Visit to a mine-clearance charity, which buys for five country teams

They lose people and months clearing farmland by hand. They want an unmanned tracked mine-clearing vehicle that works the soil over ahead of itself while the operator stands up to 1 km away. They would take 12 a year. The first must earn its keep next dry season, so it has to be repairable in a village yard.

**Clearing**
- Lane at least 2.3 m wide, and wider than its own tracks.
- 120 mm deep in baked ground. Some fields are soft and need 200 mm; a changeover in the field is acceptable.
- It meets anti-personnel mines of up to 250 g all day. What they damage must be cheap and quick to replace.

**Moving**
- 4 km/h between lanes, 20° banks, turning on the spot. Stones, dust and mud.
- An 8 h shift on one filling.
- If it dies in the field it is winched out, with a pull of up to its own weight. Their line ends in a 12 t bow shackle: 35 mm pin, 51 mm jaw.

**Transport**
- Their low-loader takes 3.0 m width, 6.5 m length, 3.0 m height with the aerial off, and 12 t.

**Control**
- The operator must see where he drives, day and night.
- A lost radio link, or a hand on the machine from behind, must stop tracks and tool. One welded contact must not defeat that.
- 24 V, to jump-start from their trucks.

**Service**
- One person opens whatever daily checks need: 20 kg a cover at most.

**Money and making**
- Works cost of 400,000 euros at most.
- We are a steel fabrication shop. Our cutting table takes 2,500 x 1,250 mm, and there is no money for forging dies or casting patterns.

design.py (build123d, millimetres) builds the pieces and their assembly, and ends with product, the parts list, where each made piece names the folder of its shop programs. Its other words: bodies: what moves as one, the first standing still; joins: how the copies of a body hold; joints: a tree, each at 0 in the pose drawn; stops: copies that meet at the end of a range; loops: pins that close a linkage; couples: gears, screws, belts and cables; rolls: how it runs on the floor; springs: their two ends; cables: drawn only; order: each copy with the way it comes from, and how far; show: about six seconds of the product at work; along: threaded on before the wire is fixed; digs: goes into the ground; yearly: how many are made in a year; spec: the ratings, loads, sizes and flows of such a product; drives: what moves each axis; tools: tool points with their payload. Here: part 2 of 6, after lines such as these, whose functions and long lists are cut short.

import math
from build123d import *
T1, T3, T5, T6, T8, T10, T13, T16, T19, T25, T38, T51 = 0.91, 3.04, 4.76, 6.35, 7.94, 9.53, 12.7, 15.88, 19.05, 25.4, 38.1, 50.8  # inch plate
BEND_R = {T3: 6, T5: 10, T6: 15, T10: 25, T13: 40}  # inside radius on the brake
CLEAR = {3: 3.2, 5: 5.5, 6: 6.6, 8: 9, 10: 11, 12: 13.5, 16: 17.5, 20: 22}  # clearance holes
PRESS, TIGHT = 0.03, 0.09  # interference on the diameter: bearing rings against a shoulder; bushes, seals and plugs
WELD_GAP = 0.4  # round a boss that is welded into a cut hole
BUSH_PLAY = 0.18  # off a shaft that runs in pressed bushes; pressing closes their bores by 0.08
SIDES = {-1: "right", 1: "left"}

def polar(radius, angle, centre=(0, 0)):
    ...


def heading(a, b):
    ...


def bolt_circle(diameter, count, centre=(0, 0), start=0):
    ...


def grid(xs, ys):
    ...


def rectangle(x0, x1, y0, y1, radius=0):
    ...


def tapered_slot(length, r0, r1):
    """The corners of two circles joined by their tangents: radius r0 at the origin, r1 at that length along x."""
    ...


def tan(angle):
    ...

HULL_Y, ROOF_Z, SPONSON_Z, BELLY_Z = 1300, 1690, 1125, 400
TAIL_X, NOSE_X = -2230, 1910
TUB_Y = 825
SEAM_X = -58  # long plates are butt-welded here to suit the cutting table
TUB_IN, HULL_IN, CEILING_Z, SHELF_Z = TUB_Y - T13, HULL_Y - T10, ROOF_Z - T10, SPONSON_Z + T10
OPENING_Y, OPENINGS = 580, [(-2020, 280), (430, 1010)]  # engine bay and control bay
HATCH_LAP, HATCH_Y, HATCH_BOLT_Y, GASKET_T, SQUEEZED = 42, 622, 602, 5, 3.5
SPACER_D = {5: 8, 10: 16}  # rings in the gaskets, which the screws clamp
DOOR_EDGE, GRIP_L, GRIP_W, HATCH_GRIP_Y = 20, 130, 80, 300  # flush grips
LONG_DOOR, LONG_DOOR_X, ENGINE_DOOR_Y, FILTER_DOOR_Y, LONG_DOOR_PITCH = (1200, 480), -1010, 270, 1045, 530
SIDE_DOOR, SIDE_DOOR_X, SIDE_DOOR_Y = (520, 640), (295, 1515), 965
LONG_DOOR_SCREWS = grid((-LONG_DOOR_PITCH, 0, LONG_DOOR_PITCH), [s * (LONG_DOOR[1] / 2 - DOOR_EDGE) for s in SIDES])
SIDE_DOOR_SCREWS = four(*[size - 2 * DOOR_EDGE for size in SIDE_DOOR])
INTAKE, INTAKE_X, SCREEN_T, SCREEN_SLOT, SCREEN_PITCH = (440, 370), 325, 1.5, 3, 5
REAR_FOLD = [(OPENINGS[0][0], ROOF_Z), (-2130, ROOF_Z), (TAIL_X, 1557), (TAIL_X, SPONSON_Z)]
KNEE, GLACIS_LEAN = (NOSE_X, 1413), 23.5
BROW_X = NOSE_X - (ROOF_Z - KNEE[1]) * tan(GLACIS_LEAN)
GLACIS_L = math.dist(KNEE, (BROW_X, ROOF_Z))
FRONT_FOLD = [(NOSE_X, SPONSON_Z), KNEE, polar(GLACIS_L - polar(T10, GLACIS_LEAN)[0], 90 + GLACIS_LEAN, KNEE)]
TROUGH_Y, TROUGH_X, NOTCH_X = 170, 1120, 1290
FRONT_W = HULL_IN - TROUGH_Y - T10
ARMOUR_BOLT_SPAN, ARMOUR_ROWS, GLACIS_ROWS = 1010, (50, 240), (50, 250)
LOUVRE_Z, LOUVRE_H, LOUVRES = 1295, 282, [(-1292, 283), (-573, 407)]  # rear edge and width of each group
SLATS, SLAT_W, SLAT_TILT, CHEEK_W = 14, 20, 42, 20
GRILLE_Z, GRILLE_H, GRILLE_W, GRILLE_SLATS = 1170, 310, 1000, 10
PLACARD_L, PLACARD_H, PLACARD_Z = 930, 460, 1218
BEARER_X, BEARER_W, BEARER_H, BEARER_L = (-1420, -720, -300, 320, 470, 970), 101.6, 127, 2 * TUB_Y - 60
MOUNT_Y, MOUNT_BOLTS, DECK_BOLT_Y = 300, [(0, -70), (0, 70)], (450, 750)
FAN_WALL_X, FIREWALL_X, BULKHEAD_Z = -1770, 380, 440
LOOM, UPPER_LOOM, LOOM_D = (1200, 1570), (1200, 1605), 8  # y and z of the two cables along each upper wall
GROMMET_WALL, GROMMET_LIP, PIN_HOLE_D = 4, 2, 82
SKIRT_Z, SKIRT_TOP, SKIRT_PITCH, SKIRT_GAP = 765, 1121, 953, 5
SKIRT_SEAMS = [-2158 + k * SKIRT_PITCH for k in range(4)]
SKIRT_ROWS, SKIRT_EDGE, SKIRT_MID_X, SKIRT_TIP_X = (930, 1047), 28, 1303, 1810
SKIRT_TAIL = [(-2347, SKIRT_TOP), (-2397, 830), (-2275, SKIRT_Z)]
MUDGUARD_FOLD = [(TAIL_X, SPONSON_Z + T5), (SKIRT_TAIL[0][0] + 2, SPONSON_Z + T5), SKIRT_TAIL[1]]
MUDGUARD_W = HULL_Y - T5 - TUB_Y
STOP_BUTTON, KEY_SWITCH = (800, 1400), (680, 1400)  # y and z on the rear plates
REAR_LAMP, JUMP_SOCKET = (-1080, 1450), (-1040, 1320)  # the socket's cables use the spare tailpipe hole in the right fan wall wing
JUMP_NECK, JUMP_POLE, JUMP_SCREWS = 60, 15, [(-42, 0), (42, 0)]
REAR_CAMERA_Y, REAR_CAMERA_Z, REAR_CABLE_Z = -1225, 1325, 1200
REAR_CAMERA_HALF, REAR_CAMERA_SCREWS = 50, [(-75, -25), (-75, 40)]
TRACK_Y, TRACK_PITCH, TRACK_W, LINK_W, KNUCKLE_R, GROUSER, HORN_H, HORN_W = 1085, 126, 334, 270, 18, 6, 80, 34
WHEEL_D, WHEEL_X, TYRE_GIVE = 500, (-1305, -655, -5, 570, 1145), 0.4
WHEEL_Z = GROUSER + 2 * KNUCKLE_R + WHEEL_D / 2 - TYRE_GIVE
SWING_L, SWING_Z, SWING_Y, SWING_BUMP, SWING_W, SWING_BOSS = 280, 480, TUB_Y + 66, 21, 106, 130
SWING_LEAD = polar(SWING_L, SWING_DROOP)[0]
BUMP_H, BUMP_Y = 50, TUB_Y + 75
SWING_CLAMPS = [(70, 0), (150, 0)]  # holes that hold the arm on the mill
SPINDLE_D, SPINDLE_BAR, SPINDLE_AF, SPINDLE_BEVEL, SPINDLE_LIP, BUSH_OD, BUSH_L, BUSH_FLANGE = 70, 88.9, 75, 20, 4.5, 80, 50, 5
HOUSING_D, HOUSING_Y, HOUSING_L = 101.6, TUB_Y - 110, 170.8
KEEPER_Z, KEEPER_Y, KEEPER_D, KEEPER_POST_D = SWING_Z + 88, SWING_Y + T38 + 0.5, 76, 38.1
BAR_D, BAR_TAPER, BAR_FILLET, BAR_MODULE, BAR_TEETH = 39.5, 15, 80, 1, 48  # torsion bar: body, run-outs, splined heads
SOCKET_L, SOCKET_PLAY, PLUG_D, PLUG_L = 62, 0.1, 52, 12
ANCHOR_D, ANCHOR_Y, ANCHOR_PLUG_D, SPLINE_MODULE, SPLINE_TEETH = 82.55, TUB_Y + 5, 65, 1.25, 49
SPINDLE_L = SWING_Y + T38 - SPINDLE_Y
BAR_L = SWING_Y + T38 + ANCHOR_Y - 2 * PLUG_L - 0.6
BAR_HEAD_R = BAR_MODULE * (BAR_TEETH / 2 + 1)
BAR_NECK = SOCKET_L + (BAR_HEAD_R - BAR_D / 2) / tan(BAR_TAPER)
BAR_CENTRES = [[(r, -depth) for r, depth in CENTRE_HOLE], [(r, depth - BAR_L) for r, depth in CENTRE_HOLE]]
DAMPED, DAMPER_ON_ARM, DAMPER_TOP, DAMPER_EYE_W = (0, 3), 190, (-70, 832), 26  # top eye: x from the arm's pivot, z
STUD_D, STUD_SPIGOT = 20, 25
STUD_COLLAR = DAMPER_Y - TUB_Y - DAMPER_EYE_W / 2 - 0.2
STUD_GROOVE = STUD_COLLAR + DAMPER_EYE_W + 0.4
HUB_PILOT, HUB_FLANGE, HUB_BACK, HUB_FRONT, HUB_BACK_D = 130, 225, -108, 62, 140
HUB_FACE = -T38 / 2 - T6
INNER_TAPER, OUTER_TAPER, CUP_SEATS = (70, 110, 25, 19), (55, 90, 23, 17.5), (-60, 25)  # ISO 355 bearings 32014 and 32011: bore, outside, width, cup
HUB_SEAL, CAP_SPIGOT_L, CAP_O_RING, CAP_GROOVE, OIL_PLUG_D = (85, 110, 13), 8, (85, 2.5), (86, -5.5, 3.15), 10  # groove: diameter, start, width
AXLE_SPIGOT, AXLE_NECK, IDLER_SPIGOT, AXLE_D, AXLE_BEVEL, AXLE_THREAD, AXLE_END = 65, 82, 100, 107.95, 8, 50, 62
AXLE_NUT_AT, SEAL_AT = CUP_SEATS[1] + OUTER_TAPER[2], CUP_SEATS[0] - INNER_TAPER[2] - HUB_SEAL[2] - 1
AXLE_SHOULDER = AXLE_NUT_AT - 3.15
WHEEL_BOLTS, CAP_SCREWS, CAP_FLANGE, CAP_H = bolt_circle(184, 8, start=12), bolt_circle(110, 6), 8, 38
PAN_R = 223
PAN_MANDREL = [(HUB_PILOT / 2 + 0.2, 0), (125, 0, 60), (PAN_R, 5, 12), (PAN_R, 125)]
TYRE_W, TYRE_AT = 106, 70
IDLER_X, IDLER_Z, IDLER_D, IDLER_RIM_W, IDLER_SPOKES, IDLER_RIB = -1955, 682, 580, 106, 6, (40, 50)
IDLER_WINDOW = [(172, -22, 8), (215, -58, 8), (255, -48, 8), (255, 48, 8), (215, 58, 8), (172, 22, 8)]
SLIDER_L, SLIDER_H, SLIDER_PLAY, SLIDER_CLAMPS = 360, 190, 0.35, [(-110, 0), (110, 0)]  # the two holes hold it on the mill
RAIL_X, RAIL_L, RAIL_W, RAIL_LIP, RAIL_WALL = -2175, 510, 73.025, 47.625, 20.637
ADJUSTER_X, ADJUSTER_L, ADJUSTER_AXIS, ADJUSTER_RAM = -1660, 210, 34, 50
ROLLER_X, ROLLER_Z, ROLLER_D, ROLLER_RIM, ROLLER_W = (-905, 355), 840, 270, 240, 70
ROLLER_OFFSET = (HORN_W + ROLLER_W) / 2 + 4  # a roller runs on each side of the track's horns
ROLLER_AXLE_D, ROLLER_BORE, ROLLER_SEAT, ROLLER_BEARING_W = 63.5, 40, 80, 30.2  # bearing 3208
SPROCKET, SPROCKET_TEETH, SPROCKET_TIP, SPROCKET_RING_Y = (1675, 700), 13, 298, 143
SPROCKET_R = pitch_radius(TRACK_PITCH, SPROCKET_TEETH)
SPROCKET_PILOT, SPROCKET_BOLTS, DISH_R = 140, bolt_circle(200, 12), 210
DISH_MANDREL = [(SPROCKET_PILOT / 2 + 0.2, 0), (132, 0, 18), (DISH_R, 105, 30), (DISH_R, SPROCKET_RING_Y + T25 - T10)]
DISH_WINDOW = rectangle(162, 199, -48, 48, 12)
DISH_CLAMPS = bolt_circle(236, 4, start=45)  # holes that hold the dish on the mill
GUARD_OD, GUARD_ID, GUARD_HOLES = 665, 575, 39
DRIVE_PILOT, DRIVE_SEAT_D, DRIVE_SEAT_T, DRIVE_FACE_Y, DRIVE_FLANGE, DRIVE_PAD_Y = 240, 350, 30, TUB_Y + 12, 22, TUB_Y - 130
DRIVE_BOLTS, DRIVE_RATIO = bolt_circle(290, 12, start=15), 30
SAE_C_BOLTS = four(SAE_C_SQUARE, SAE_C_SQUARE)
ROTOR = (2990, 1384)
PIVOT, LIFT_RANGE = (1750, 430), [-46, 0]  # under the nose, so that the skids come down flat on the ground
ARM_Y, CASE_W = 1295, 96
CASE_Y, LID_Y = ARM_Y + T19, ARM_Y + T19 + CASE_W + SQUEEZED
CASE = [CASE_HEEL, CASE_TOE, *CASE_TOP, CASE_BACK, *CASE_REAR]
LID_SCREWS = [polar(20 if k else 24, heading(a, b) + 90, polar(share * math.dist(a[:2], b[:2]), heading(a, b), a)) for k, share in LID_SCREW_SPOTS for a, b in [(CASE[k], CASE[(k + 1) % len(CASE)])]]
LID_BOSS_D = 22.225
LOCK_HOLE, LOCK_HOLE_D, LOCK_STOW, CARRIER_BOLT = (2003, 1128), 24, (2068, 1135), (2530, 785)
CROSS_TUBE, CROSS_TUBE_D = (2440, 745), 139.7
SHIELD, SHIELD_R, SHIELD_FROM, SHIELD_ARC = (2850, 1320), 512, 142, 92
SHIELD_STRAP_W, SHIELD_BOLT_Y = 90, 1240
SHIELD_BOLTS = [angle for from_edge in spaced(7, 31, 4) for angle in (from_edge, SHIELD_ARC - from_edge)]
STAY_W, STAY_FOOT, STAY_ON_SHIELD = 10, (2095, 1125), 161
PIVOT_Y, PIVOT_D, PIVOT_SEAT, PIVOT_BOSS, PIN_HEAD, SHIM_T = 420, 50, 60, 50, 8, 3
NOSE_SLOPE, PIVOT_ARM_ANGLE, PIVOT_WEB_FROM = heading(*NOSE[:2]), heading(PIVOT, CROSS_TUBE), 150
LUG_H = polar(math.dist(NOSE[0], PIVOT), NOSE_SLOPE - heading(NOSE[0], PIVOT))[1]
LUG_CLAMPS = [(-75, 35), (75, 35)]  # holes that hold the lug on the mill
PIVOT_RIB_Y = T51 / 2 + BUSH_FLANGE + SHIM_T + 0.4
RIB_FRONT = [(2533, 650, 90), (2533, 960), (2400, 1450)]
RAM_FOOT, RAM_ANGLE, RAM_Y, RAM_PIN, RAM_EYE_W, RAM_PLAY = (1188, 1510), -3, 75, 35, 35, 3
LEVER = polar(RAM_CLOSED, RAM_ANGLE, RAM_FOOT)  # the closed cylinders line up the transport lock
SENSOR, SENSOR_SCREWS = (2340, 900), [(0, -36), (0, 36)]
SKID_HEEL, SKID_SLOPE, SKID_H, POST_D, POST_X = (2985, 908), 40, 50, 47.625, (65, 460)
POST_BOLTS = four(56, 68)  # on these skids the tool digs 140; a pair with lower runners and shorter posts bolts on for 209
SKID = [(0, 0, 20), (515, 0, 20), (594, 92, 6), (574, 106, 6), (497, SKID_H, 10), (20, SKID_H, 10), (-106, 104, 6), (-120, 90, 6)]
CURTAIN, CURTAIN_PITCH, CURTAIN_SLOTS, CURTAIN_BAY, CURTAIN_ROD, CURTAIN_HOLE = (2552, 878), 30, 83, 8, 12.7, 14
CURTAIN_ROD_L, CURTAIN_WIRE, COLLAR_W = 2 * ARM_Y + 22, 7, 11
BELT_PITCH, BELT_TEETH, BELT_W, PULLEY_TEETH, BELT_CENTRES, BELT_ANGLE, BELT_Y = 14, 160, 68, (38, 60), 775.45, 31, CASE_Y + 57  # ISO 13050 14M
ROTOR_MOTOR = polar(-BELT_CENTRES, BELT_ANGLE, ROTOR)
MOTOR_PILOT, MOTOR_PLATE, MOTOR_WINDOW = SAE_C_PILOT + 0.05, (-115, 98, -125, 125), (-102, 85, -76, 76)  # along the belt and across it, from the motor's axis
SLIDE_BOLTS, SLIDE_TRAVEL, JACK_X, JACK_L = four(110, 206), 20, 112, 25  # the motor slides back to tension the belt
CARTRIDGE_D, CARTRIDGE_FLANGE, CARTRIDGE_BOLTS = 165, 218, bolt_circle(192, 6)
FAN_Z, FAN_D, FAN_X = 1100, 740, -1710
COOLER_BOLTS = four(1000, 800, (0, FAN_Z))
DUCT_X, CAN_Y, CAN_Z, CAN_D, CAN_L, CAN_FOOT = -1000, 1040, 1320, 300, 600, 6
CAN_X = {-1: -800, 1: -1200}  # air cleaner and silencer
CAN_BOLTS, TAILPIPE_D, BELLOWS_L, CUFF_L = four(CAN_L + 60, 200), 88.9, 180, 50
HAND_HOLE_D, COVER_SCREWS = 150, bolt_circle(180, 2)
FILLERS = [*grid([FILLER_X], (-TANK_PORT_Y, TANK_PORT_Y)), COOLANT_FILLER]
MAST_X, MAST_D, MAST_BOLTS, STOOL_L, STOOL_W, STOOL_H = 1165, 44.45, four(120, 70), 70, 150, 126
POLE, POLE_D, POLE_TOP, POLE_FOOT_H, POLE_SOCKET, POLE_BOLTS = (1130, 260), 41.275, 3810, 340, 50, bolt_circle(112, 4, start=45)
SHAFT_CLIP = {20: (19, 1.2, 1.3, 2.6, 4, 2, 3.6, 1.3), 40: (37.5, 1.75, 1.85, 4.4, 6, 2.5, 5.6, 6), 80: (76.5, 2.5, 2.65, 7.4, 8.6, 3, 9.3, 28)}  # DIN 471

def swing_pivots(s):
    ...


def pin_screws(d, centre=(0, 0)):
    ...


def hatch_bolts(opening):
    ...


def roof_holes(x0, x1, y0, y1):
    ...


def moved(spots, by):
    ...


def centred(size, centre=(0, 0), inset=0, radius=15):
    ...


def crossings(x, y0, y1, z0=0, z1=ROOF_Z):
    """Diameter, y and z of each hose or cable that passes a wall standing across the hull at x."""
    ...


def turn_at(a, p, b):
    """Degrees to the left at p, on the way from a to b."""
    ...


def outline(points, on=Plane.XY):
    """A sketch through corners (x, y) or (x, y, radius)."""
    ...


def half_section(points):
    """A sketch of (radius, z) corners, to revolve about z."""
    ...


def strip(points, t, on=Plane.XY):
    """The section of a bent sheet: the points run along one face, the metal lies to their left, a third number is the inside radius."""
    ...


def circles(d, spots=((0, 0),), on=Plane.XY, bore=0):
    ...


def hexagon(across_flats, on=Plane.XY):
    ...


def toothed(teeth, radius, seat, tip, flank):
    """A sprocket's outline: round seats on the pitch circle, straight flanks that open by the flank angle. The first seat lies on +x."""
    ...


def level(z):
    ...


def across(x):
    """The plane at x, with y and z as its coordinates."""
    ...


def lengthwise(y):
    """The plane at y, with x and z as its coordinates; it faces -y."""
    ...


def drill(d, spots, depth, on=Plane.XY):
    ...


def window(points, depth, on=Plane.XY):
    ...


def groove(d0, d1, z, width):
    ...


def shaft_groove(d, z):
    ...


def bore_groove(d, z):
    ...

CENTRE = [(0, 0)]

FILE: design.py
def make_bearer():
    with BuildPart() as piece:
        extrude(outline(rectangle(-BEARER_W / 2, BEARER_W / 2, 0, BEARER_H)), amount=BEARER_L / 2, both=True)
        window(rectangle(T13 - BEARER_W / 2, BEARER_W / 2 - T13, T13, BEARER_H), BEARER_L, level(-BEARER_L / 2))
        drill(12, [p for s in SIDES for p in moved(MOUNT_BOLTS, (0, s * MOUNT_Y))], -T13, Plane.XZ)
        drill(12, [(0, s * y) for s in SIDES for y in DECK_BOLT_Y], -T13, Plane.XZ)
    return piece.part


def make_sponson_floor_rear():
    with BuildPart() as piece:
        extrude(outline(rectangle(TAIL_X + T10, SEAM_X, TUB_IN, HULL_IN)), amount=T10)
        drill(10, [p for x in CAN_X.values() for p in moved(CAN_BOLTS, (x, CAN_Y))], T10)
    return piece.part


def make_sponson_floor_front():
    with BuildPart() as piece:
        extrude(outline(rectangle(SEAM_X, NOSE_X - T13, TUB_IN, HULL_IN)), amount=T10)
    return piece.part


def make_fan_wall():
    with BuildPart() as piece:
        extrude(outline(rectangle(-OPENING_Y, OPENING_Y, BULKHEAD_Z, CEILING_Z)), amount=T5)
        drill(FAN_D + 40, [(0, FAN_Z)], T5)
        drill(CLEAR[10], COOLER_BOLTS, T5)
        for d, y, z in crossings(FAN_WALL_X, -OPENING_Y, OPENING_Y):
            drill(d + 2 * GROMMET_WALL, [(y, z)], T5)
    return piece.part


def make_firewall():
    with BuildPart() as piece:
        extrude(outline(rectangle(-OPENING_Y, OPENING_Y, BULKHEAD_Z, CEILING_Z)), amount=T5)
        for d, y, z in crossings(FIREWALL_X, -OPENING_Y, OPENING_Y):
            drill(d + 2 * GROMMET_WALL, [(y, z)], T5)
    return piece.part


def make_firewall_sill():
    with BuildPart() as piece:
        extrude(outline(rectangle(-TUB_IN, TUB_IN, BELLY_Z + T16, BULKHEAD_Z)), amount=T5)
    return piece.part


def make_firewall_wing():
    with BuildPart() as piece:
        extrude(outline([(OPENING_Y, BULKHEAD_Z), (TUB_IN, BULKHEAD_Z), (TUB_IN, SHELF_Z), (HULL_IN, SHELF_Z), (HULL_IN, CEILING_Z), (OPENING_Y, CEILING_Z)]), amount=T5)
        drill(LOOM_D + 2 * GROMMET_WALL, [LOOM, UPPER_LOOM], T5)
    return piece.part


def make_fan_wall_wing():
    with BuildPart() as piece:
        add(make_firewall_wing())
        drill(TAILPIPE_D + 2, [(CAN_Y, CAN_Z)], T5)
    return piece.part


def make_trough_floor():
    with BuildPart() as piece:
        extrude(outline(rectangle(TROUGH_X, NOSE_X, -TROUGH_Y, TROUGH_Y)), amount=T10)
    return piece.part


def make_trough_wall():
    with BuildPart() as piece:
        extrude(outline([(TROUGH_X, SPONSON_Z), (NOSE_X, SPONSON_Z), KNEE, (BROW_X + T10 * tan(GLACIS_LEAN), CEILING_Z), (TROUGH_X, CEILING_Z)]), amount=T10)
        drill(PIN_HOLE_D, [RAM_FOOT], T10)  # the cylinder pin goes in here
    return piece.part


def make_trough_back():
    with BuildPart() as piece:
        extrude(outline(rectangle(-TROUGH_Y, TROUGH_Y, SHELF_Z, CEILING_Z)), amount=T13)
        for d, y, z in crossings(TROUGH_X, -TROUGH_Y, TROUGH_Y, SHELF_Z):
            drill(d + 2 * GROMMET_WALL, [(y, z)], T13)
    return piece.part


def make_cylinder_lug():
    with BuildPart() as piece:
        x, z = RAM_FOOT
        extrude(outline([(TROUGH_X + T13, SHELF_Z), (x + 140, SHELF_Z), (x + 27, z - 80), (x + 39, z + 40, 25), (TROUGH_X + T13, z + 100)]), amount=T16)
        drill(RAM_PIN, [RAM_FOOT], T16)
        drill(8, pin_screws(RAM_PIN, RAM_FOOT), T16)
    return piece.part


def make_pivot_lug():
    with BuildPart() as piece:
        extrude(outline([(-130, LUG_H), (-28, -55, 55), (28, -55, 55), (130, LUG_H)]), amount=T51)
        drill(PIVOT_SEAT, CENTRE, T51)
        drill(CLEAR[6], LUG_CLAMPS, T51)
    return piece.part


def make_lock_lug():
    with BuildPart() as piece:
        x, z = LOCK_HOLE
        extrude(outline([(NOSE_X - 75, SPONSON_Z), (NOSE_X - 75, z - 55), (x + 37, z - 40, 30), (x + 37, z + 37, 30), (NOSE_X + 20, z + 37), (NOSE_X + 20, SPONSON_Z)]), amount=T19)
        drill(20, [LOCK_HOLE], T19)
    return piece.part


def make_upper_side_rear():
    with BuildPart() as piece:
        extrude(outline([(SEAM_X, SPONSON_Z), (SEAM_X, ROOF_Z), *[(*p, BEND_R[T10] + T10) for p in REAR_FOLD[1:3]], REAR_FOLD[3]]), amount=T10)
        for x, width in LOUVRES:
            window(rectangle(x - T3, x + width + T3, LOUVRE_Z, LOUVRE_Z + LOUVRE_H), T10)
    return piece.part


def make_upper_side_front():
    with BuildPart() as piece:
        extrude(outline([(SEAM_X, SPONSON_Z), (NOSE_X + T10, SPONSON_Z), (NOSE_X + T10, KNEE[1] + 2), (BROW_X + T10 + 1, ROOF_Z), (SEAM_X, ROOF_Z)]), amount=T10)
    return piece.part


def make_louvre_cheek():
    with BuildPart() as piece:
        extrude(outline(rectangle(-CHEEK_W / 2, CHEEK_W / 2, 0, LOUVRE_H)), amount=T3)
    return piece.part


def slat(length, width):
    with BuildPart() as piece:
        extrude(outline(rectangle(-length / 2, length / 2, -width / 2, width / 2)), amount=T6)
    return piece.part


def make_short_slat():
    return slat(LOUVRES[0][1], SLAT_W)


def make_long_slat():
    return slat(LOUVRES[1][1], SLAT_W)


def make_grille_slat():
    return slat(GRILLE_W, 32)


def make_rear_centre_plate():
    with BuildPart() as piece:
        extrude(strip(REAR_FOLD, T10), amount=OPENING_Y, both=True)
        window(rectangle(GRILLE_Z, GRILLE_Z + GRILLE_H, -GRILLE_W / 2, GRILLE_W / 2), T10, across(TAIL_X))
        drill(10, roof_holes(TAIL_X, OPENINGS[0][0], -OPENING_Y, OPENING_Y), T10, lengthwise(ROOF_Z))
    return piece.part


def rear_plate(s):
    with BuildPart() as piece:
        extrude(strip(REAR_FOLD, T10, level(-s * OPENING_Y)), amount=-s * (HULL_IN - OPENING_Y))
        drill(22, [(STOP_BUTTON[1], -s * STOP_BUTTON[0])], T10, across(TAIL_X))  # M22 x 1.5
        if s > 0:
            drill(22, [(KEY_SWITCH[1], -KEY_SWITCH[0])], T10, across(TAIL_X))
            drill(TAILPIPE_D + WELD_GAP, [(CAN_Z, -CAN_Y)], T10, across(TAIL_X))
        else:
            drill(16, [(REAR_CABLE_Z, -REAR_CAMERA_Y)], T10, across(TAIL_X))  # M16 x 1.5
            drill(22, [(REAR_LAMP[1], -REAR_LAMP[0])], T10, across(TAIL_X))  # M22 x 1.5
            drill(JUMP_NECK + 1, [(JUMP_SOCKET[1], -JUMP_SOCKET[0])], T10, across(TAIL_X))
            drill(8, [(JUMP_SOCKET[1], y - JUMP_SOCKET[0]) for y, _ in JUMP_SCREWS], T10, across(TAIL_X))
    return piece.part


def make_rear_plate_right():
    return rear_plate(-1)


def make_rear_plate_left():
    return rear_plate(1)


GLACIS_FACE = Plane((*KNEE, 0), x_dir=(*polar(1, 90 + GLACIS_LEAN), 0), z_dir=(*polar(1, GLACIS_LEAN), 0))


def armour_bolts(rows):
    return grid(rows, (-ARMOUR_BOLT_SPAN / 2, ARMOUR_BOLT_SPAN / 2))


def make_front_plate():
    with BuildPart() as piece:
        extrude(strip(FRONT_FOLD, T13), amount=FRONT_W / 2, both=True)
        drill(12, moved(armour_bolts(ARMOUR_ROWS), (SPONSON_Z, 0)), -T13, across(NOSE_X))
        drill(12, armour_bolts(GLACIS_ROWS), -T13, GLACIS_FACE)
    return piece.part


def armour(height, rows):
    with BuildPart() as piece:
        extrude(outline(rectangle(0, height, -FRONT_W / 2 + 0.5, FRONT_W / 2 - 0.5)), amount=T10)
        drill(CLEAR[12], armour_bolts(rows), T10)
    return piece.part


def make_front_armour():
    return armour(KNEE[1] - SPONSON_Z - 1, ARMOUR_ROWS)


def make_glacis_armour():
    return armour(GLACIS_L - 4, GLACIS_ROWS)


def roof_side(x0, x1):
    with BuildPart() as piece:
        extrude(outline(rectangle(x0, x1, OPENING_Y, HULL_IN)), amount=T10)
        drill(10, roof_holes(x0, x1, OPENING_Y, HULL_IN), T10)
    return piece.part


def doorway(size, screws, centre, t):
    window(centred(size, centre, HATCH_LAP), t)
    drill(10, moved(screws, centre), t)


def make_roof_side_rear():
    with BuildPart() as piece:
        add(roof_side(OPENINGS[0][0], SEAM_X))
        doorway(LONG_DOOR, LONG_DOOR_SCREWS, (LONG_DOOR_X, FILTER_DOOR_Y), T10)
    return piece.part


def make_roof_side_front():
    with BuildPart() as piece:
        add(roof_side(SEAM_X, BROW_X))
        for x in SIDE_DOOR_X:
            doorway(SIDE_DOOR, SIDE_DOOR_SCREWS, (x, SIDE_DOOR_Y), T10)
        extrude(outline(centred((36, SIDE_DOOR[1]), (FIREWALL_X + T5 / 2, SIDE_DOOR_Y))), amount=T10)  # bridge over the firewall
    return piece.part


def make_roof_strip():
    with BuildPart() as piece:
        edges = OPENINGS[0][1], OPENINGS[1][0], -OPENING_Y, OPENING_Y
        extrude(outline(rectangle(*edges)), amount=T10)
        drill(10, roof_holes(*edges), T10)
    return piece.part


def make_roof_front():
    with BuildPart() as piece:
        extrude(outline(rectangle(OPENINGS[1][1], BROW_X, -OPENING_Y, OPENING_Y)), amount=T10)
        window(rectangle(NOTCH_X, BROW_X, -TROUGH_Y, TROUGH_Y), T10)
        drill(10, moved(MAST_BOLTS, (MAST_X, 0)) + moved(POLE_BOLTS, POLE) + roof_holes(OPENINGS[1][1], BROW_X, -OPENING_Y, OPENING_Y), T10)
        drill(16, [(MAST_X, 0)], T10)  # M16 x 1.5
        drill(24, [POLE], T10)
    return piece.part


def hatch_blank(opening, t, hole=CLEAR[10]):
    with BuildPart() as piece:
        extrude(outline(rectangle(-HATCH_LAP, opening[1] - opening[0] + HATCH_LAP, -HATCH_Y, HATCH_Y, 20)), amount=t)
        drill(hole, moved(hatch_bolts(opening), (-opening[0], 0)), t)
    return piece.part


def make_engine_hatch():
    """It comes off only with the power pack, on a sling round the bar between its two doorways."""
    with BuildPart() as piece:
        add(hatch_blank(OPENINGS[0], T6))
        for s in SIDES:
            doorway(LONG_DOOR, LONG_DOOR_SCREWS, (LONG_DOOR_X - OPENINGS[0][0], s * ENGINE_DOOR_Y), T6)
        for spot in moved(FILLERS, (-OPENINGS[0][0], 0)):
            drill(HAND_HOLE_D, [spot], T6)
            drill(6, moved(COVER_SCREWS, spot), T6)
    return piece.part


def grip_hole(centre=(0, 0)):
    window(centred((GRIP_L, GRIP_W), centre, -WELD_GAP / 2), T6)


def door(size, screws):
    with BuildPart() as piece:
        extrude(outline(centred(size)), amount=T6)
        drill(CLEAR[10], screws, T6)
        grip_hole()
    return piece.part


def make_filter_door():
    return door(LONG_DOOR, LONG_DOOR_SCREWS)


def make_engine_door():
    with BuildPart() as piece:
        add(make_filter_door())
        for end in SIDES:  # cooling air
            window(centred(INTAKE, (end * INTAKE_X, 0)), T6)
    return piece.part


def make_side_door():
    return door(SIDE_DOOR, SIDE_DOOR_SCREWS)


def make_side_door_gasket():
    with BuildPart() as piece:
        extrude(outline(centred(SIDE_DOOR)), amount=GASKET_T)
        window(centred(SIDE_DOOR, inset=HATCH_LAP), GASKET_T)
        drill(SPACER_D[10] + 0.5, SIDE_DOOR_SCREWS, GASKET_T)
    return piece.part


def make_filler_cover():
    with BuildPart() as piece:
        extrude(circles(HAND_HOLE_D + 55), amount=T6)
        drill(CLEAR[6], COVER_SCREWS, T6)
    return piece.part


HATCH_GRIPS = grid([(OPENINGS[1][1] - OPENINGS[1][0]) / 2], (-HATCH_GRIP_Y, HATCH_GRIP_Y))


def make_service_hatch():
    with BuildPart() as piece:
        add(hatch_blank(OPENINGS[1], T6))
        for spot in HATCH_GRIPS:
            grip_hole(spot)
    return piece.part


def hatch_gasket(opening):
    with BuildPart() as piece:
        add(hatch_blank(opening, GASKET_T, SPACER_D[10] + 0.5))
        window(rectangle(0, opening[1] - opening[0], -OPENING_Y, OPENING_Y, 5), GASKET_T)
    return piece.part


def make_engine_hatch_gasket():
    return hatch_gasket(OPENINGS[0])


def make_service_hatch_gasket():
    return hatch_gasket(OPENINGS[1])


def make_skirt_hanger():
    with BuildPart() as piece:
        land = 13
        half = SKIRT_EDGE + land
        extrude(outline([(-half, SPONSON_Z), (-half, SKIRT_ROWS[0] - land, land), (half, SKIRT_ROWS[0] - land, land), (half, SPONSON_Z)]), amount=T10)
        drill(10, grid((-SKIRT_EDGE, SKIRT_EDGE), SKIRT_ROWS), T10)
    return piece.part


def make_skirt_tab():
    with BuildPart() as piece:
        extrude(outline([(-22, SPONSON_Z), (-22, SKIRT_ROWS[1] - 18, 10), (22, SKIRT_ROWS[1] - 18, 10), (22, SPONSON_Z)]), amount=T10)
        drill(10, [(0, SKIRT_ROWS[1])], T10)
    return piece.part


def make_skirt_panel():
    with BuildPart() as piece:
        extrude(outline(rectangle(SKIRT_GAP / 2, SKIRT_PITCH - SKIRT_GAP / 2, SKIRT_Z, SKIRT_TOP, 2)), amount=T5)
        drill(CLEAR[10], grid((SKIRT_EDGE, SKIRT_PITCH - SKIRT_EDGE), SKIRT_ROWS), T5)
    return piece.part


FRONT_SKIRT_SCREWS = [*grid((SKIRT_SEAMS[-1] + SKIRT_EDGE, SKIRT_MID_X), SKIRT_ROWS), (SKIRT_TIP_X, SKIRT_ROWS[1])]


def make_front_skirt():
    with BuildPart() as piece:
        rear = SKIRT_SEAMS[-1] + SKIRT_GAP / 2
        extrude(outline([(rear, SKIRT_Z, 2), (1645, SKIRT_Z, 5), (NOSE_X + 5, SKIRT_TOP, 2), (rear, SKIRT_TOP, 2)]), amount=T5)
        drill(CLEAR[10], FRONT_SKIRT_SCREWS, T5)
    return piece.part


def make_tail_skirt():
    with BuildPart() as piece:
        front = SKIRT_SEAMS[0] - SKIRT_GAP / 2
        extrude(outline([(front, SKIRT_Z, 2), (front, SKIRT_TOP, 2), *[(*p, 8) for p in SKIRT_TAIL]]), amount=T5)
        drill(CLEAR[10], grid([SKIRT_SEAMS[0] - SKIRT_EDGE], SKIRT_ROWS), T5)
    return piece.part


def make_mudguard():
    with BuildPart() as piece:
        extrude(strip(MUDGUARD_FOLD, T5), amount=MUDGUARD_W / 2, both=True)
    return piece.part


def make_placard():
    with BuildPart() as piece:
        extrude(outline(rectangle(0, PLACARD_L, 0, PLACARD_H, 2)), amount=T1)
    return piece.part


def make_rear_camera_cheek():
    with BuildPart() as piece:
        extrude(outline([(0, -80), (0, 80), (-130, 80, 10), (-130, -80, 10)]), amount=T5)
        drill(CLEAR[10], REAR_CAMERA_SCREWS, T5)
    return piece.part


# ================================================================ suspension, wheels and tracks


def make_arm_housing(stock=0):
    with BuildPart() as piece:
        mouth, seat, outer, end = BUSH_OD / 2 + 1, BUSH_OD / 2 - stock, HOUSING_D / 2, HOUSING_L
        revolve(half_section([(mouth, 0), (outer - 1, 0), (outer, 1), (outer, end - 1), (outer - 1, end), (mouth, end), (seat, end - 1 - stock), (seat, 1 + stock)]), Axis.Z)
    return piece.part


def spline(module, teeth, play=0):
    """The corners of an involute spline, 20 degrees, with a tooth on +x. Its flanks are drawn as chords"""
    pitch, pressure = module * teeth / 2, math.radians(20)
    flank = []
    for radius in (pitch - 1.25 * module + 4 * play, pitch, pitch + module + 2 * play):
        roll = math.acos(pitch * math.cos(pressure) / radius)
        flank.append((radius, math.degrees(math.pi / 2 / teeth + math.tan(pressure) - pressure - math.tan(roll) + roll + play / radius)))
    return [polar(radius, 360 * k / teeth + s * half) for k in range(teeth) for s in SIDES for radius, half in flank[::-s]]


ANCHOR_SPLINE, SOCKET_SPLINE = spline(SPLINE_MODULE, SPLINE_TEETH, 0.06), spline(BAR_MODULE, BAR_TEETH, SOCKET_PLAY)
SOCKET_R = math.hypot(*SOCKET_SPLINE[0]) - 0.15  # as bored for the broach


def make_bar_anchor():
    with BuildPart() as piece:
        outer, mouth, end = ANCHOR_D / 2, ANCHOR_PLUG_D / 2, -SOCKET_L - PLUG_L
        revolve(half_section([(0, end + 2), (mouth - 4, end + 2), (mouth - 2, end), (outer - 1, end), (outer, end + 1), (outer, -1), (outer - 1, 0), (mouth + 1, 0), (mouth, -1), (mouth, -PLUG_L), (mouth - 4, -PLUG_L - 2), (0, -PLUG_L - 2)]), Axis.Z)
        window(ANCHOR_SPLINE, end)
    return piece.part


def make_anchor_ring():
    with BuildPart() as piece:
        extrude(circles(ANCHOR_D - 8, bore=PLUG_D + 3), amount=T5)
    return piece.part


def anchor_sleeve_blank():
    with BuildPart() as piece:
        outer, bore, mouth, end = SPLINE_MODULE * (SPLINE_TEETH / 2 + 1), SOCKET_R, PLUG_D / 2, SOCKET_L - 0.5
        revolve(half_section([(mouth, 0), (outer - 1, 0), (outer, 1), (outer, end - 1), (outer - 1, end), (bore + 1, end), (bore, end - 1), (bore, 2)]), Axis.Z)
    return piece.part


def make_anchor_sleeve():
    """48 teeth inside and 49 outside make a vernier that sets the bar in steps of 0.15 degrees."""
    with BuildPart() as piece:
        add(anchor_sleeve_blank())
        extrude(outline(spline(SPLINE_MODULE, SPLINE_TEETH)), amount=SOCKET_L, mode=Mode.INTERSECT)
        window(SOCKET_SPLINE, SOCKET_L)
    return piece.part


def swing_arm_blank():
    with BuildPart() as piece:
        extrude(outline(tapered_slot(SWING_L, SWING_BOSS / 2, SWING_W / 2)), amount=T38)
        drill(SPINDLE_AF - 1, CENTRE, T38)
        drill(AXLE_SPIGOT, [(SWING_L, 0)], T38)
        drill(STUD_SPIGOT, [(DAMPER_ON_ARM, 0)], T38)
        drill(CLEAR[6], SWING_CLAMPS, T38)
    return piece.part


def make_swing_arm():
    with BuildPart() as piece:
        add(swing_arm_blank())
        extrude(hexagon(SPINDLE_AF), amount=T38, mode=Mode.SUBTRACT)
    return piece.part


SPINDLE_HEAD = bolt_circle((SPINDLE_AF - 0.1) / math.cos(math.pi / 6), 6)


def arm_spindle_blank():
    with BuildPart() as piece:
        journal, head, bore, end = (SPINDLE_D - BUSH_PLAY) / 2, SPINDLE_BAR / 2, PLUG_D / 2, SPINDLE_L
        revolve(half_section([(bore, 0), (journal - 1, 0), (journal, 1), (journal, end - T38, 1.5), (head, end - T38), (head, end - SPINDLE_BEVEL), (bore + SPINDLE_LIP, end), (bore + 1, end), (bore, end - 1),
                              (bore, end - PLUG_L), (SOCKET_R, end - PLUG_L - 2), (SOCKET_R, end - PLUG_L - SOCKET_L), (bore, end - PLUG_L - SOCKET_L - 3, 3)]), Axis.Z)
    return piece.part


def make_arm_spindle():
    """Its hexagon head drives the arm; the head's bevel takes a weld 10 to 18 deep, which is dressed flush."""
    with BuildPart() as piece:
        add(arm_spindle_blank())
        extrude(outline(SPINDLE_HEAD), amount=SPINDLE_L, mode=Mode.INTERSECT)
        window(SOCKET_SPLINE, SPINDLE_L)
    return piece.part


def make_keeper_post():
    with BuildPart() as piece:
        extrude(circles(KEEPER_POST_D), amount=TUB_Y - KEEPER_Y)
        drill(16, CENTRE, -32)
        drill(14, CENTRE, -40)
    return piece.part


def make_arm_keeper():
    with BuildPart() as piece:
        extrude(circles(KEEPER_D, bore=CLEAR[16]), amount=T13)
    return piece.part


def bar_profile(stock=0):
    """The corners of the torsion bar's half section, with grinding stock on body and run-outs."""
    end = [(0, 0, 0), (BAR_HEAD_R - 2.5, 0, 0), (BAR_HEAD_R, 1.5, 0), (BAR_HEAD_R, SOCKET_L + stock / tan(BAR_TAPER), 0), (BAR_D / 2 + stock, BAR_NECK, BAR_FILLET)]
    return [*[(r, -z, blend) for r, z, blend in end], *[(r, z - BAR_L, blend) for r, z, blend in end[::-1]]]


def make_torsion_bar():
    """The splines' roots stand above the body and run out in the tapers. Body and run-outs are ground after hardening; the bar is then shot peened
    and preset the way its arm twists it, so a left and a right bar are not swapped. The splines go in greased."""
    with BuildPart() as piece:
        revolve(half_section(bar_profile()), Axis.Z)
        for centre in BAR_CENTRES:
            revolve(half_section(centre), Axis.Z, mode=Mode.SUBTRACT)
        extrude(outline(spline(BAR_MODULE, BAR_TEETH)), amount=-BAR_L, mode=Mode.INTERSECT)
    return piece.part


def stub_axle(root_y, plate, spigot_d, neck_d):
    """Welded on both faces of its plate. Its collar runs inside the hub's lip, which keeps mud off the seal."""
    with BuildPart() as piece:
        root, spigot, collar, seal, inner, outer, thread = root_y - TRACK_Y, spigot_d / 2 - 0.04, AXLE_D / 2, HUB_SEAL[0] / 2, INNER_TAPER[0] / 2, OUTER_TAPER[0] / 2, AXLE_THREAD / 2
        shoulder = CUP_SEATS[0] - INNER_TAPER[2]
        neck = [(neck_d / 2, HUB_BACK - 20), (collar, HUB_BACK - 6)] * (neck_d < AXLE_D)
        revolve(half_section([(0, root), (spigot - AXLE_BEVEL, root), (spigot, root + AXLE_BEVEL), (spigot, root + plate), (neck_d / 2, root + plate), *neck, (collar, SEAL_AT - 2), (seal, SEAL_AT - 2, 1.5),
                              (seal, shoulder - 1), (seal - 1, shoulder), (inner, shoulder, 1.5), (inner, CUP_SEATS[0] + 5), (outer, CUP_SEATS[1] - 5), (outer, AXLE_SHOULDER - 1), (outer - 1, AXLE_SHOULDER),
                              (thread, AXLE_SHOULDER), (thread, AXLE_END - 1.5), (thread - 1.5, AXLE_END), (0, AXLE_END)]), Axis.Z)
        groove(AXLE_THREAD - 2.4, AXLE_THREAD + 1, AXLE_SHOULDER, 3.15)  # relief of the M50 x 1.5 thread
    return piece.part


def make_wheel_axle():
    return stub_axle(SWING_Y, T38, AXLE_SPIGOT, AXLE_NECK)


def make_idler_axle():
    return stub_axle(TUB_Y + SLIDER_PLAY + 3, T51 - 3, IDLER_SPIGOT, AXLE_D)


def make_damper_stud():
    with BuildPart() as piece:
        spigot, pin, end = STUD_SPIGOT / 2 - 0.05, STUD_D / 2 - 0.04, STUD_GROOVE + 5
        revolve(half_section([(0, -T13), (spigot - 1, -T13), (spigot, 1 - T13), (spigot, 0), (15, 0), (15, STUD_COLLAR), (pin, STUD_COLLAR), (pin, end - 1), (pin - 1, end), (0, end)]), Axis.Z)
        shaft_groove(STUD_D, STUD_GROOVE)
    return piece.part


def make_bump_bracket():
    with BuildPart() as piece:
        extrude(outline([(-60, TUB_Y - BUMP_Y), (60, TUB_Y - BUMP_Y), (35, 30, 15), (-35, 30, 15)]), amount=T25)
        drill(12, CENTRE, T25)
    return piece.part


def make_wheel_hub():
    with BuildPart() as piece:
        pilot, flange, barrel, back = HUB_PILOT / 2, HUB_FLANGE / 2, HUB_BACK_D / 2, HUB_FACE - 20
        inner, outer = (INNER_TAPER[1] - PRESS) / 2, (OUTER_TAPER[1] - PRESS) / 2
        revolve(half_section([(inner + 1, HUB_BACK), (barrel - 4, HUB_BACK), (barrel - 3, HUB_BACK + 1), (barrel, back, 6), (flange - 1, back), (flange, back + 1), (flange, HUB_FACE - 1), (flange - 1, HUB_FACE),
                              (pilot, HUB_FACE), (pilot, HUB_FRONT - 1), (pilot - 1, HUB_FRONT), (outer + 1, HUB_FRONT), (outer, HUB_FRONT - 2), (outer, CUP_SEATS[1]),
                              (outer - 5, CUP_SEATS[1]), (outer - 5, CUP_SEATS[0] + 20), (inner - 6, CUP_SEATS[0]), (inner, CUP_SEATS[0]), (inner, HUB_BACK + 1)]), Axis.Z)
        drill(16, WHEEL_BOLTS, -20, level(HUB_FACE))
        drill(8, CAP_SCREWS, -16, level(HUB_FRONT))
        drill(6.8, CAP_SCREWS, -21, level(HUB_FRONT))
    return piece.part


def hub_cap_blank():
    with BuildPart() as piece:
        spigot, rim, end = OUTER_TAPER[1] / 2 - 0.05, HUB_PILOT / 2 - 1, -CAP_SPIGOT_L
        revolve(half_section([(0, 14), (28, 14), (37, 4), (37, end), (spigot - 1, end), (spigot, end + 1), (spigot, 0), (rim, 0), (rim, CAP_FLANGE - 1), (rim - 1, CAP_FLANGE),
                              (42, CAP_FLANGE), (42, CAP_H, 26), (0, CAP_H)]), Axis.Z)
        groove(CAP_GROOVE[0], OUTER_TAPER[1], *CAP_GROOVE[1:])
    return piece.part


def make_hub_cap():
    with BuildPart() as piece:
        add(hub_cap_blank())
        drill(CLEAR[8], CAP_SCREWS, CAP_FLANGE)
        drill(OIL_PLUG_D, CENTRE, CAP_H)  # M10 x 1: the hub is filled with oil up to here
    return piece.part


def make_wheel_spacer():
    with BuildPart() as piece:
        extrude(circles(HUB_FLANGE, bore=HUB_PILOT + 1), amount=T38)
        drill(CLEAR[16], WHEEL_BOLTS, T38)
    return piece.part


def make_wheel_pan():
    with BuildPart() as piece:
        revolve(strip(PAN_MANDREL[::-1], T6, Plane.XZ), Axis.Z)
        drill(CLEAR[16], WHEEL_BOLTS, -T6)
    return piece.part


def tyre(bore, outside, width):
    with BuildPart() as piece:
        inner, outer, half = bore / 2, outside / 2, width / 2
        revolve(half_section([(inner, -half), (inner + 1.5, -half), (outer - 3, 3.5 - half), (outer, 7 - half), (outer, half - 7), (outer - 3, half - 3.5), (inner + 1.5, half), (inner, half)]), Axis.Z)
    return piece.part


def make_wheel_tyre():
    return tyre(2 * (PAN_R + T6), WHEEL_D, TYRE_W)


def make_roller_tyre():
    return tyre(ROLLER_RIM, ROLLER_D, ROLLER_W - 4)

def make_idler_disc():
    with BuildPart() as piece:
        extrude(circles(IDLER_D - 2 * T10 - WELD_GAP, bore=HUB_PILOT + 0.4), amount=T6)
        drill(CLEAR[16], WHEEL_BOLTS, T6)
        for k in range(IDLER_SPOKES):
            window(IDLER_WINDOW, T6, Plane.XY.rotated((0, 0, 360 * k / IDLER_SPOKES)))
    return piece.part


def make_idler_rim():
    with BuildPart() as piece:
        extrude(circles(IDLER_D, bore=IDLER_D - 2 * T10), amount=IDLER_RIM_W)
    return piece.part


def make_idler_rib():
    with BuildPart() as piece:
        rim, (foot, height) = IDLER_D / 2 - T10 - 0.1, IDLER_RIB
        extrude(outline([(rim - foot, T6), (rim - 8, T6), (rim, T6 + 8), (rim, T6 + height), (rim - 6, T6 + height), (rim - foot, T6 + 6)]), amount=T8)
    return piece.part


def make_idler_slider():
    with BuildPart() as piece:
        extrude(outline(rectangle(-SLIDER_L / 2, SLIDER_L / 2, -SLIDER_H / 2, SLIDER_H / 2, 8)), amount=T51)
        drill(IDLER_SPIGOT, CENTRE, T51)
        drill(CLEAR[6], SLIDER_CLAMPS, T51)
        drill(16, [(0, ADJUSTER_AXIS - SLIDER_PLAY)], -30, across(SLIDER_L / 2))
        drill(14, [(0, ADJUSTER_AXIS - SLIDER_PLAY)], -40, across(SLIDER_L / 2))
    return piece.part


def make_slider_rail():
    with BuildPart() as piece:
        extrude(outline([(0, 0), (RAIL_W, 0), (RAIL_W, RAIL_WALL), (RAIL_WALL, RAIL_WALL), (RAIL_WALL, RAIL_LIP), (0, RAIL_LIP)]), amount=RAIL_L / 2, both=True)
    return piece.part


def make_roller_axle():
    with BuildPart() as piece:
        root, body, seat, reach = TUB_IN - TRACK_Y, ROLLER_AXLE_D / 2, ROLLER_BORE / 2, ROLLER_OFFSET + ROLLER_BEARING_W / 2
        revolve(half_section([(0, root), (body - 1, root), (body, root + 1), (body, -reach - 25), (seat + 4, -reach - 12), (seat + 4, -reach), (seat, -reach, 1), (seat, reach + 6), (seat - 1, reach + 7), (0, reach + 7)]), Axis.Z)
        for z in (ROLLER_BEARING_W - reach, reach - ROLLER_BEARING_W - SHAFT_CLIP[ROLLER_BORE][2], reach):
            shaft_groove(ROLLER_BORE, z)
    return piece.part


def make_return_roller():
    with BuildPart() as piece:
        rim, edge, seat, half = ROLLER_RIM / 2, ROLLER_W / 2, (ROLLER_SEAT - PRESS) / 2, ROLLER_BEARING_W / 2
        revolve(half_section([(rim - 10, -edge), (rim - 1, -edge), (rim, 1 - edge), (rim, edge - 1), (rim - 1, edge), (rim - 10, edge), (rim - 16, half + 7), (seat + 1, half + 7), (seat, half + 6),
                              (seat, -half), (seat - 4, -half), (seat - 4, -half - 5), (rim - 16, -half - 5)]), Axis.Z)
        bore_groove(ROLLER_SEAT, half)
    return piece.part


def make_drive_seat():
    with BuildPart() as piece:
        extrude(circles(DRIVE_SEAT_D, bore=DRIVE_PILOT), amount=-DRIVE_SEAT_T)
        chamfer(piece.edges().filter_by(GeomType.CIRCLE), 1)
        drill(16, DRIVE_BOLTS, -DRIVE_SEAT_T)
    return piece.part


def make_sprocket_dish():
    with BuildPart() as piece:
        revolve(strip(DISH_MANDREL[::-1], T10, Plane.XZ), Axis.Z)
        drill(CLEAR[16], SPROCKET_BOLTS, -T10)
        drill(CLEAR[6], DISH_CLAMPS, -T10)
        for k in range(4):
            window(DISH_WINDOW, DISH_MANDREL[-1][1], Plane.XY.rotated((0, 0, 90 * k + 45)))
    return piece.part


def make_sprocket_ring():
    with BuildPart() as piece:
        extrude(toothed(SPROCKET_TEETH, SPROCKET_R, KNUCKLE_R + 0.03, SPROCKET_TIP, 42), amount=T25)
        drill(2 * (DISH_R + T10) + WELD_GAP, CENTRE, T25)
    return piece.part


def make_sprocket_guard():
    with BuildPart() as piece:
        extrude(circles(GUARD_OD, bore=GUARD_ID), amount=T5)
        drill(19, bolt_circle((GUARD_OD + GUARD_ID) / 2, GUARD_HOLES), T5)
    return piece.part


def lay_track(s, idler_x):
    """The pins of a taut track, from behind the last road wheel forward and over the top, and the length of that loop."""
    apothem = math.sqrt(SPROCKET_R ** 2 - TRACK_PITCH ** 2 / 4)
    wheels = [x - SWING_LEAD for x in swing_pivots(s)]
    start = (wheels[0] - 90, GROUSER + KNUCKLE_R)
    rounds = [((wheels[-1], WHEEL_Z), WHEEL_D / 2 - TYRE_GIVE + KNUCKLE_R), (SPROCKET, apothem), *[((x, ROLLER_Z), ROLLER_D / 2 - TYRE_GIVE + KNUCKLE_R) for x in ROLLER_X], ((idler_x, IDLER_Z), IDLER_D / 2 + KNUCKLE_R), (start, 0)]
    pins, way = [start, polar(TRACK_PITCH, 0, start)], 0
    while way < 270 or math.dist(pins[-1], start) > 1.5 * TRACK_PITCH:
        here = pins[-1]
        way += min((heading(here, centre) - math.degrees(math.asin(min(1, radius / math.dist(here, centre)))) - way + 5) % 360 - 5 for centre, radius in rounds)
        if math.dist(polar(TRACK_PITCH, way, here), SPROCKET) < SPROCKET_R - 1e-6:  # the first pin to seat on the sprocket
            far = math.dist(here, SPROCKET)
            way = heading(here, SPROCKET) - math.degrees(math.acos((far ** 2 + TRACK_PITCH ** 2 - SPROCKET_R ** 2) / (2 * far * TRACK_PITCH)))
        pins.append(polar(TRACK_PITCH, way, here))
    return pins, (len(pins) - 1) * TRACK_PITCH + math.dist(pins[-1], start)


def tensioned(s):
    """Where the idler stands when a whole number of links is taut."""
    x, length = IDLER_X, TRACK_PITCH * round(lay_track(-1, IDLER_X)[1] / TRACK_PITCH)
    for _ in range(20):
        x += (lay_track(s, x)[1] - length) / 2
    return x


def track_link():
    with BuildPart() as piece:
        r, pitch, half = KNUCKLE_R, TRACK_PITCH, LINK_W / 2
        sole = -r - GROUSER
        extrude(outline([(r + 2, r), (r + 2, -8), (34, -8), (38, sole), (52, sole), (58, 2), (80, 2), (84, -r), (96, -r), (pitch - r - 2, 0), (pitch - r - 2, r)]), amount=half, both=True)
        for x, toward, spans in ((0, 1, ((-half, -96), (-45, 45), (96, half))), (pitch, -1, ((-95, -46), (46, 95)))):  # hinge knuckles
            for z0, z1 in spans:
                extrude(outline([(x + toward * (r + 4), r), (x - toward * r, r, r), (x - toward * r, -r, r), (x + toward * 8, -r), (x + toward * (r + 4), 0)], level(z0)), amount=z1 - z0)
        for s in SIDES:  # the sprocket's teeth bear on these bosses
            extrude(circles(2 * r, on=level(s * half)), amount=s * (TRACK_W / 2 - half))
        extrude(outline([(22, r), (pitch - 22, r), (pitch - 34, r + HORN_H - 10), (pitch - 44, r + HORN_H), (44, r + HORN_H), (34, r + HORN_H - 10)]), amount=HORN_W / 2, both=True)
        window([(44, r + 4), (pitch - 44, r + 4), (pitch - 52, r + HORN_H - 20), (52, r + HORN_H - 20)], HORN_W, level(-HORN_W / 2))
    return piece.part


def chain_of(links, pins):
    """A closed chain: the given links in turn, from pin to pin."""
    return Part(Compound([links[k % len(links)].solid().moved(Location((*a, 0), (0, 0, heading(a, b)))) for k, (a, b) in enumerate(zip(pins, pins[1:] + pins[:1]))]).wrapped)


def make_right_track():
    return chain_of([track_link()], lay_track(-1, tensioned(-1))[0])


def make_left_track():
    return chain_of([track_link()], lay_track(1, tensioned(1))[0])


# ================================================================ tool


def make_arm_plate(stock=0):
    with BuildPart() as piece:
        extrude(outline(CASE), amount=T19)
        extrude(outline([(2335, 712), (2400, 637, 5), (2565, 637, 5), (2565, 900)]), amount=T19)  # carries the cross tube
        extrude(outline([(2060, 1030), (2200, 1140), (2125, 1170, 10), (1972, 1170, 10), (1952, 1085, 10)]), amount=T19)  # ear of the transport lock
        drill(CARTRIDGE_D - 2 * stock, [ROTOR], T19)
        drill(12, [*moved(CARTRIDGE_BOLTS, ROTOR), CARRIER_BOLT], T19)
        motor = Plane((*ROTOR_MOTOR, 0), x_dir=(*polar(1, BELT_ANGLE), 0))
        window(rectangle(*MOTOR_WINDOW, 12), T19, motor)
        with BuildSketch(motor):
            with Locations(*SLIDE_BOLTS):
                SlotCenterToCenter(SLIDE_TRAVEL, 23)
        extrude(amount=T19, mode=Mode.SUBTRACT)
        drill(LOCK_HOLE_D, [LOCK_HOLE], T19)
        drill(20, [LOCK_STOW], T19)
        drill(CURTAIN_HOLE, [CURTAIN], T19)
    return piece.part


def make_motor_plate(stock=0):
    with BuildPart() as piece:
        extrude(outline(rectangle(*MOTOR_PLATE, 15)), amount=T16)
        drill(MOTOR_PILOT - 2 * stock, CENTRE, T16)
        drill(12, SAE_C_BOLTS, T16)
        drill(16, SLIDE_BOLTS, T16)
    return piece.part


def make_jack_block():
    with BuildPart() as piece:
        extrude(outline(rectangle(JACK_X, JACK_X + JACK_L, -25, 25, 3)), amount=T19)
        drill(12, [(0, T19 / 2)], JACK_L, across(JACK_X))
    return piece.part


def case_wall(first, last):
    """The fold line of the belt case's wall between two corners; the walls' inner edges meet, which leaves a vee for the weld."""
    points = (CASE + CASE)[first:last + 1]
    back = [T8 * tan(turn_at(CASE[k - 1], CASE[k], CASE[k + 1]) / 2) + 0.1 for k in (first, last % len(CASE))]
    return [polar(back[0], heading(*points[:2]), points[0]), *[(x, z, r - T8) for x, z, r in points[1:-1]], polar(-back[1], heading(*points[-2:]), points[-1])]


CASE_FLOOR, CASE_TOP_FOLD, CASE_REAR_FOLD = case_wall(0, 1), case_wall(1, 5), case_wall(5, 8)


def make_case_floor():
    with BuildPart() as piece:
        extrude(outline(rectangle(0, math.dist(*CASE_FLOOR), -CASE_W / 2, CASE_W / 2)), amount=T13)
        drill(12, [p for x in POST_X for p in moved(POST_BOLTS, (math.dist(CASE_FLOOR[0], post_seat(x)), 0))], T13)
    return piece.part


def make_case_top_wall():
    with BuildPart() as piece:
        extrude(strip(CASE_TOP_FOLD, T8), amount=CASE_W)
    return piece.part


def make_case_rear_wall():
    with BuildPart() as piece:
        extrude(strip(CASE_REAR_FOLD, T8), amount=CASE_W)
    return piece.part


def make_lid_boss():
    with BuildPart() as piece:
        extrude(circles(LID_BOSS_D), amount=LID_Y - CASE_Y)
        drill(8, CENTRE, -20, level(LID_Y - CASE_Y))
        drill(6.8, CENTRE, -25, level(LID_Y - CASE_Y))
    return piece.part


def make_case_gasket():
    with BuildPart() as piece:
        width = 16
        inside = [(*polar(width / math.cos(math.radians(turn_at(a, p, b) / 2)), heading(a, p) + 90 + turn_at(a, p, b) / 2, p), *[r - width for r in p[2:]])
                  for a, p, b in zip(CASE[-1:] + CASE, CASE, CASE[1:] + CASE)]
        extrude(outline(CASE), amount=GASKET_T)
        window(inside, GASKET_T)
        extrude(circles(LID_BOSS_D + 12, LID_SCREWS), amount=GASKET_T)
        drill(LID_BOSS_D + 0.5, LID_SCREWS, GASKET_T)
    return piece.part


def make_case_lid():
    with BuildPart() as piece:
        extrude(outline(CASE), amount=T5)
        drill(CLEAR[8], LID_SCREWS, T5)
    return piece.part


def make_cross_tube():
    with BuildPart() as piece:
        extrude(circles(CROSS_TUBE_D, bore=CROSS_TUBE_D - 2 * T13), amount=ARM_Y, both=True)
        drill(6, [(0, PIVOT_Y / 2)], CROSS_TUBE_D, Plane.XZ)  # vent
    return piece.part


def make_pivot_rib():
    with BuildPart() as piece:
        upper, lower = [polar(s * PIVOT_BOSS, NOSE_SLOPE - 90, polar(-PIVOT_BOSS, NOSE_SLOPE, PIVOT)) for s in SIDES]
        extrude(outline([(*lower, PIVOT_BOSS - 2), *RIB_FRONT, (2325, 1450), (*polar(640, NOSE_SLOPE, upper), 150), (*upper, PIVOT_BOSS - 2)]), amount=T19)
        drill(2 * SHIELD_R, [SHIELD], T19)
        drill(CROSS_TUBE_D + WELD_GAP, [CROSS_TUBE], T19)
        drill(PIVOT_D, [PIVOT], T19)
        drill(8, pin_screws(PIVOT_D, PIVOT), T19)
        drill(6, moved(SENSOR_SCREWS, SENSOR), T19)
    return piece.part


def make_pivot_web():
    with BuildPart() as piece:
        extrude(outline(rectangle(PIVOT_WEB_FROM, math.dist(PIVOT, CROSS_TUBE) - CROSS_TUBE_D / 2, -PIVOT_RIB_Y, PIVOT_RIB_Y)), amount=T13)
    return piece.part


def make_lever_rib():
    with BuildPart() as piece:
        extrude(outline([(*polar(85, 145, LEVER), 44), (2365, 650, 50), *RIB_FRONT, (2400, LEVER[1] + 50)]), amount=T16)
        drill(2 * SHIELD_R, [SHIELD], T16)
        drill(CROSS_TUBE_D + WELD_GAP, [CROSS_TUBE], T16)
        drill(RAM_PIN, [LEVER], T16)
        drill(8, pin_screws(RAM_PIN, LEVER), T16)
    return piece.part


def shield_shell(inside, t, start):
    with BuildPart() as piece:
        revolve(half_section(rectangle(inside, inside + t, 0, ARM_Y - start)), Axis.Z, SHIELD_ARC)
        for angle in SHIELD_BOLTS:
            drill(CLEAR[12], [(0, SHIELD_BOLT_Y - start)], inside + t, Plane.YZ.rotated((0, 0, angle)))
    return piece.part


def make_shield_half():
    return shield_shell(SHIELD_R - T13, T13, 0)


def make_shield_strap():
    return shield_shell(SHIELD_R, T6, ARM_Y - SHIELD_STRAP_W)


def make_shield_stay():
    with BuildPart() as piece:
        extrude(strip([STAY_FOOT, polar(SHIELD_R - STAY_W - 2, STAY_ON_SHIELD, SHIELD)], STAY_W), amount=T6)
        drill(2 * (SHIELD_R + T6), [SHIELD], T6)
    return piece.part


def make_curtain_eye():
    with BuildPart() as piece:
        x, z = CURTAIN
        extrude(outline([(x - 25, z - 18, 12), (x + 18, z - 18, 12), (x + 18, z + 14), (x - 6, z + 24), (x - 6, z + 80), (x - 50, z + 80)]), amount=T6)
        drill(2 * SHIELD_R, [SHIELD], T6)
        drill(CURTAIN_HOLE, [CURTAIN], T6)
    return piece.part


def make_curtain_rod():
    with BuildPart() as piece:
        extrude(circles(CURTAIN_ROD), amount=-CURTAIN_ROD_L)
    return piece.part


def make_skid():
    with BuildPart() as piece:
        extrude(outline(SKID), amount=T51)
    return piece.part
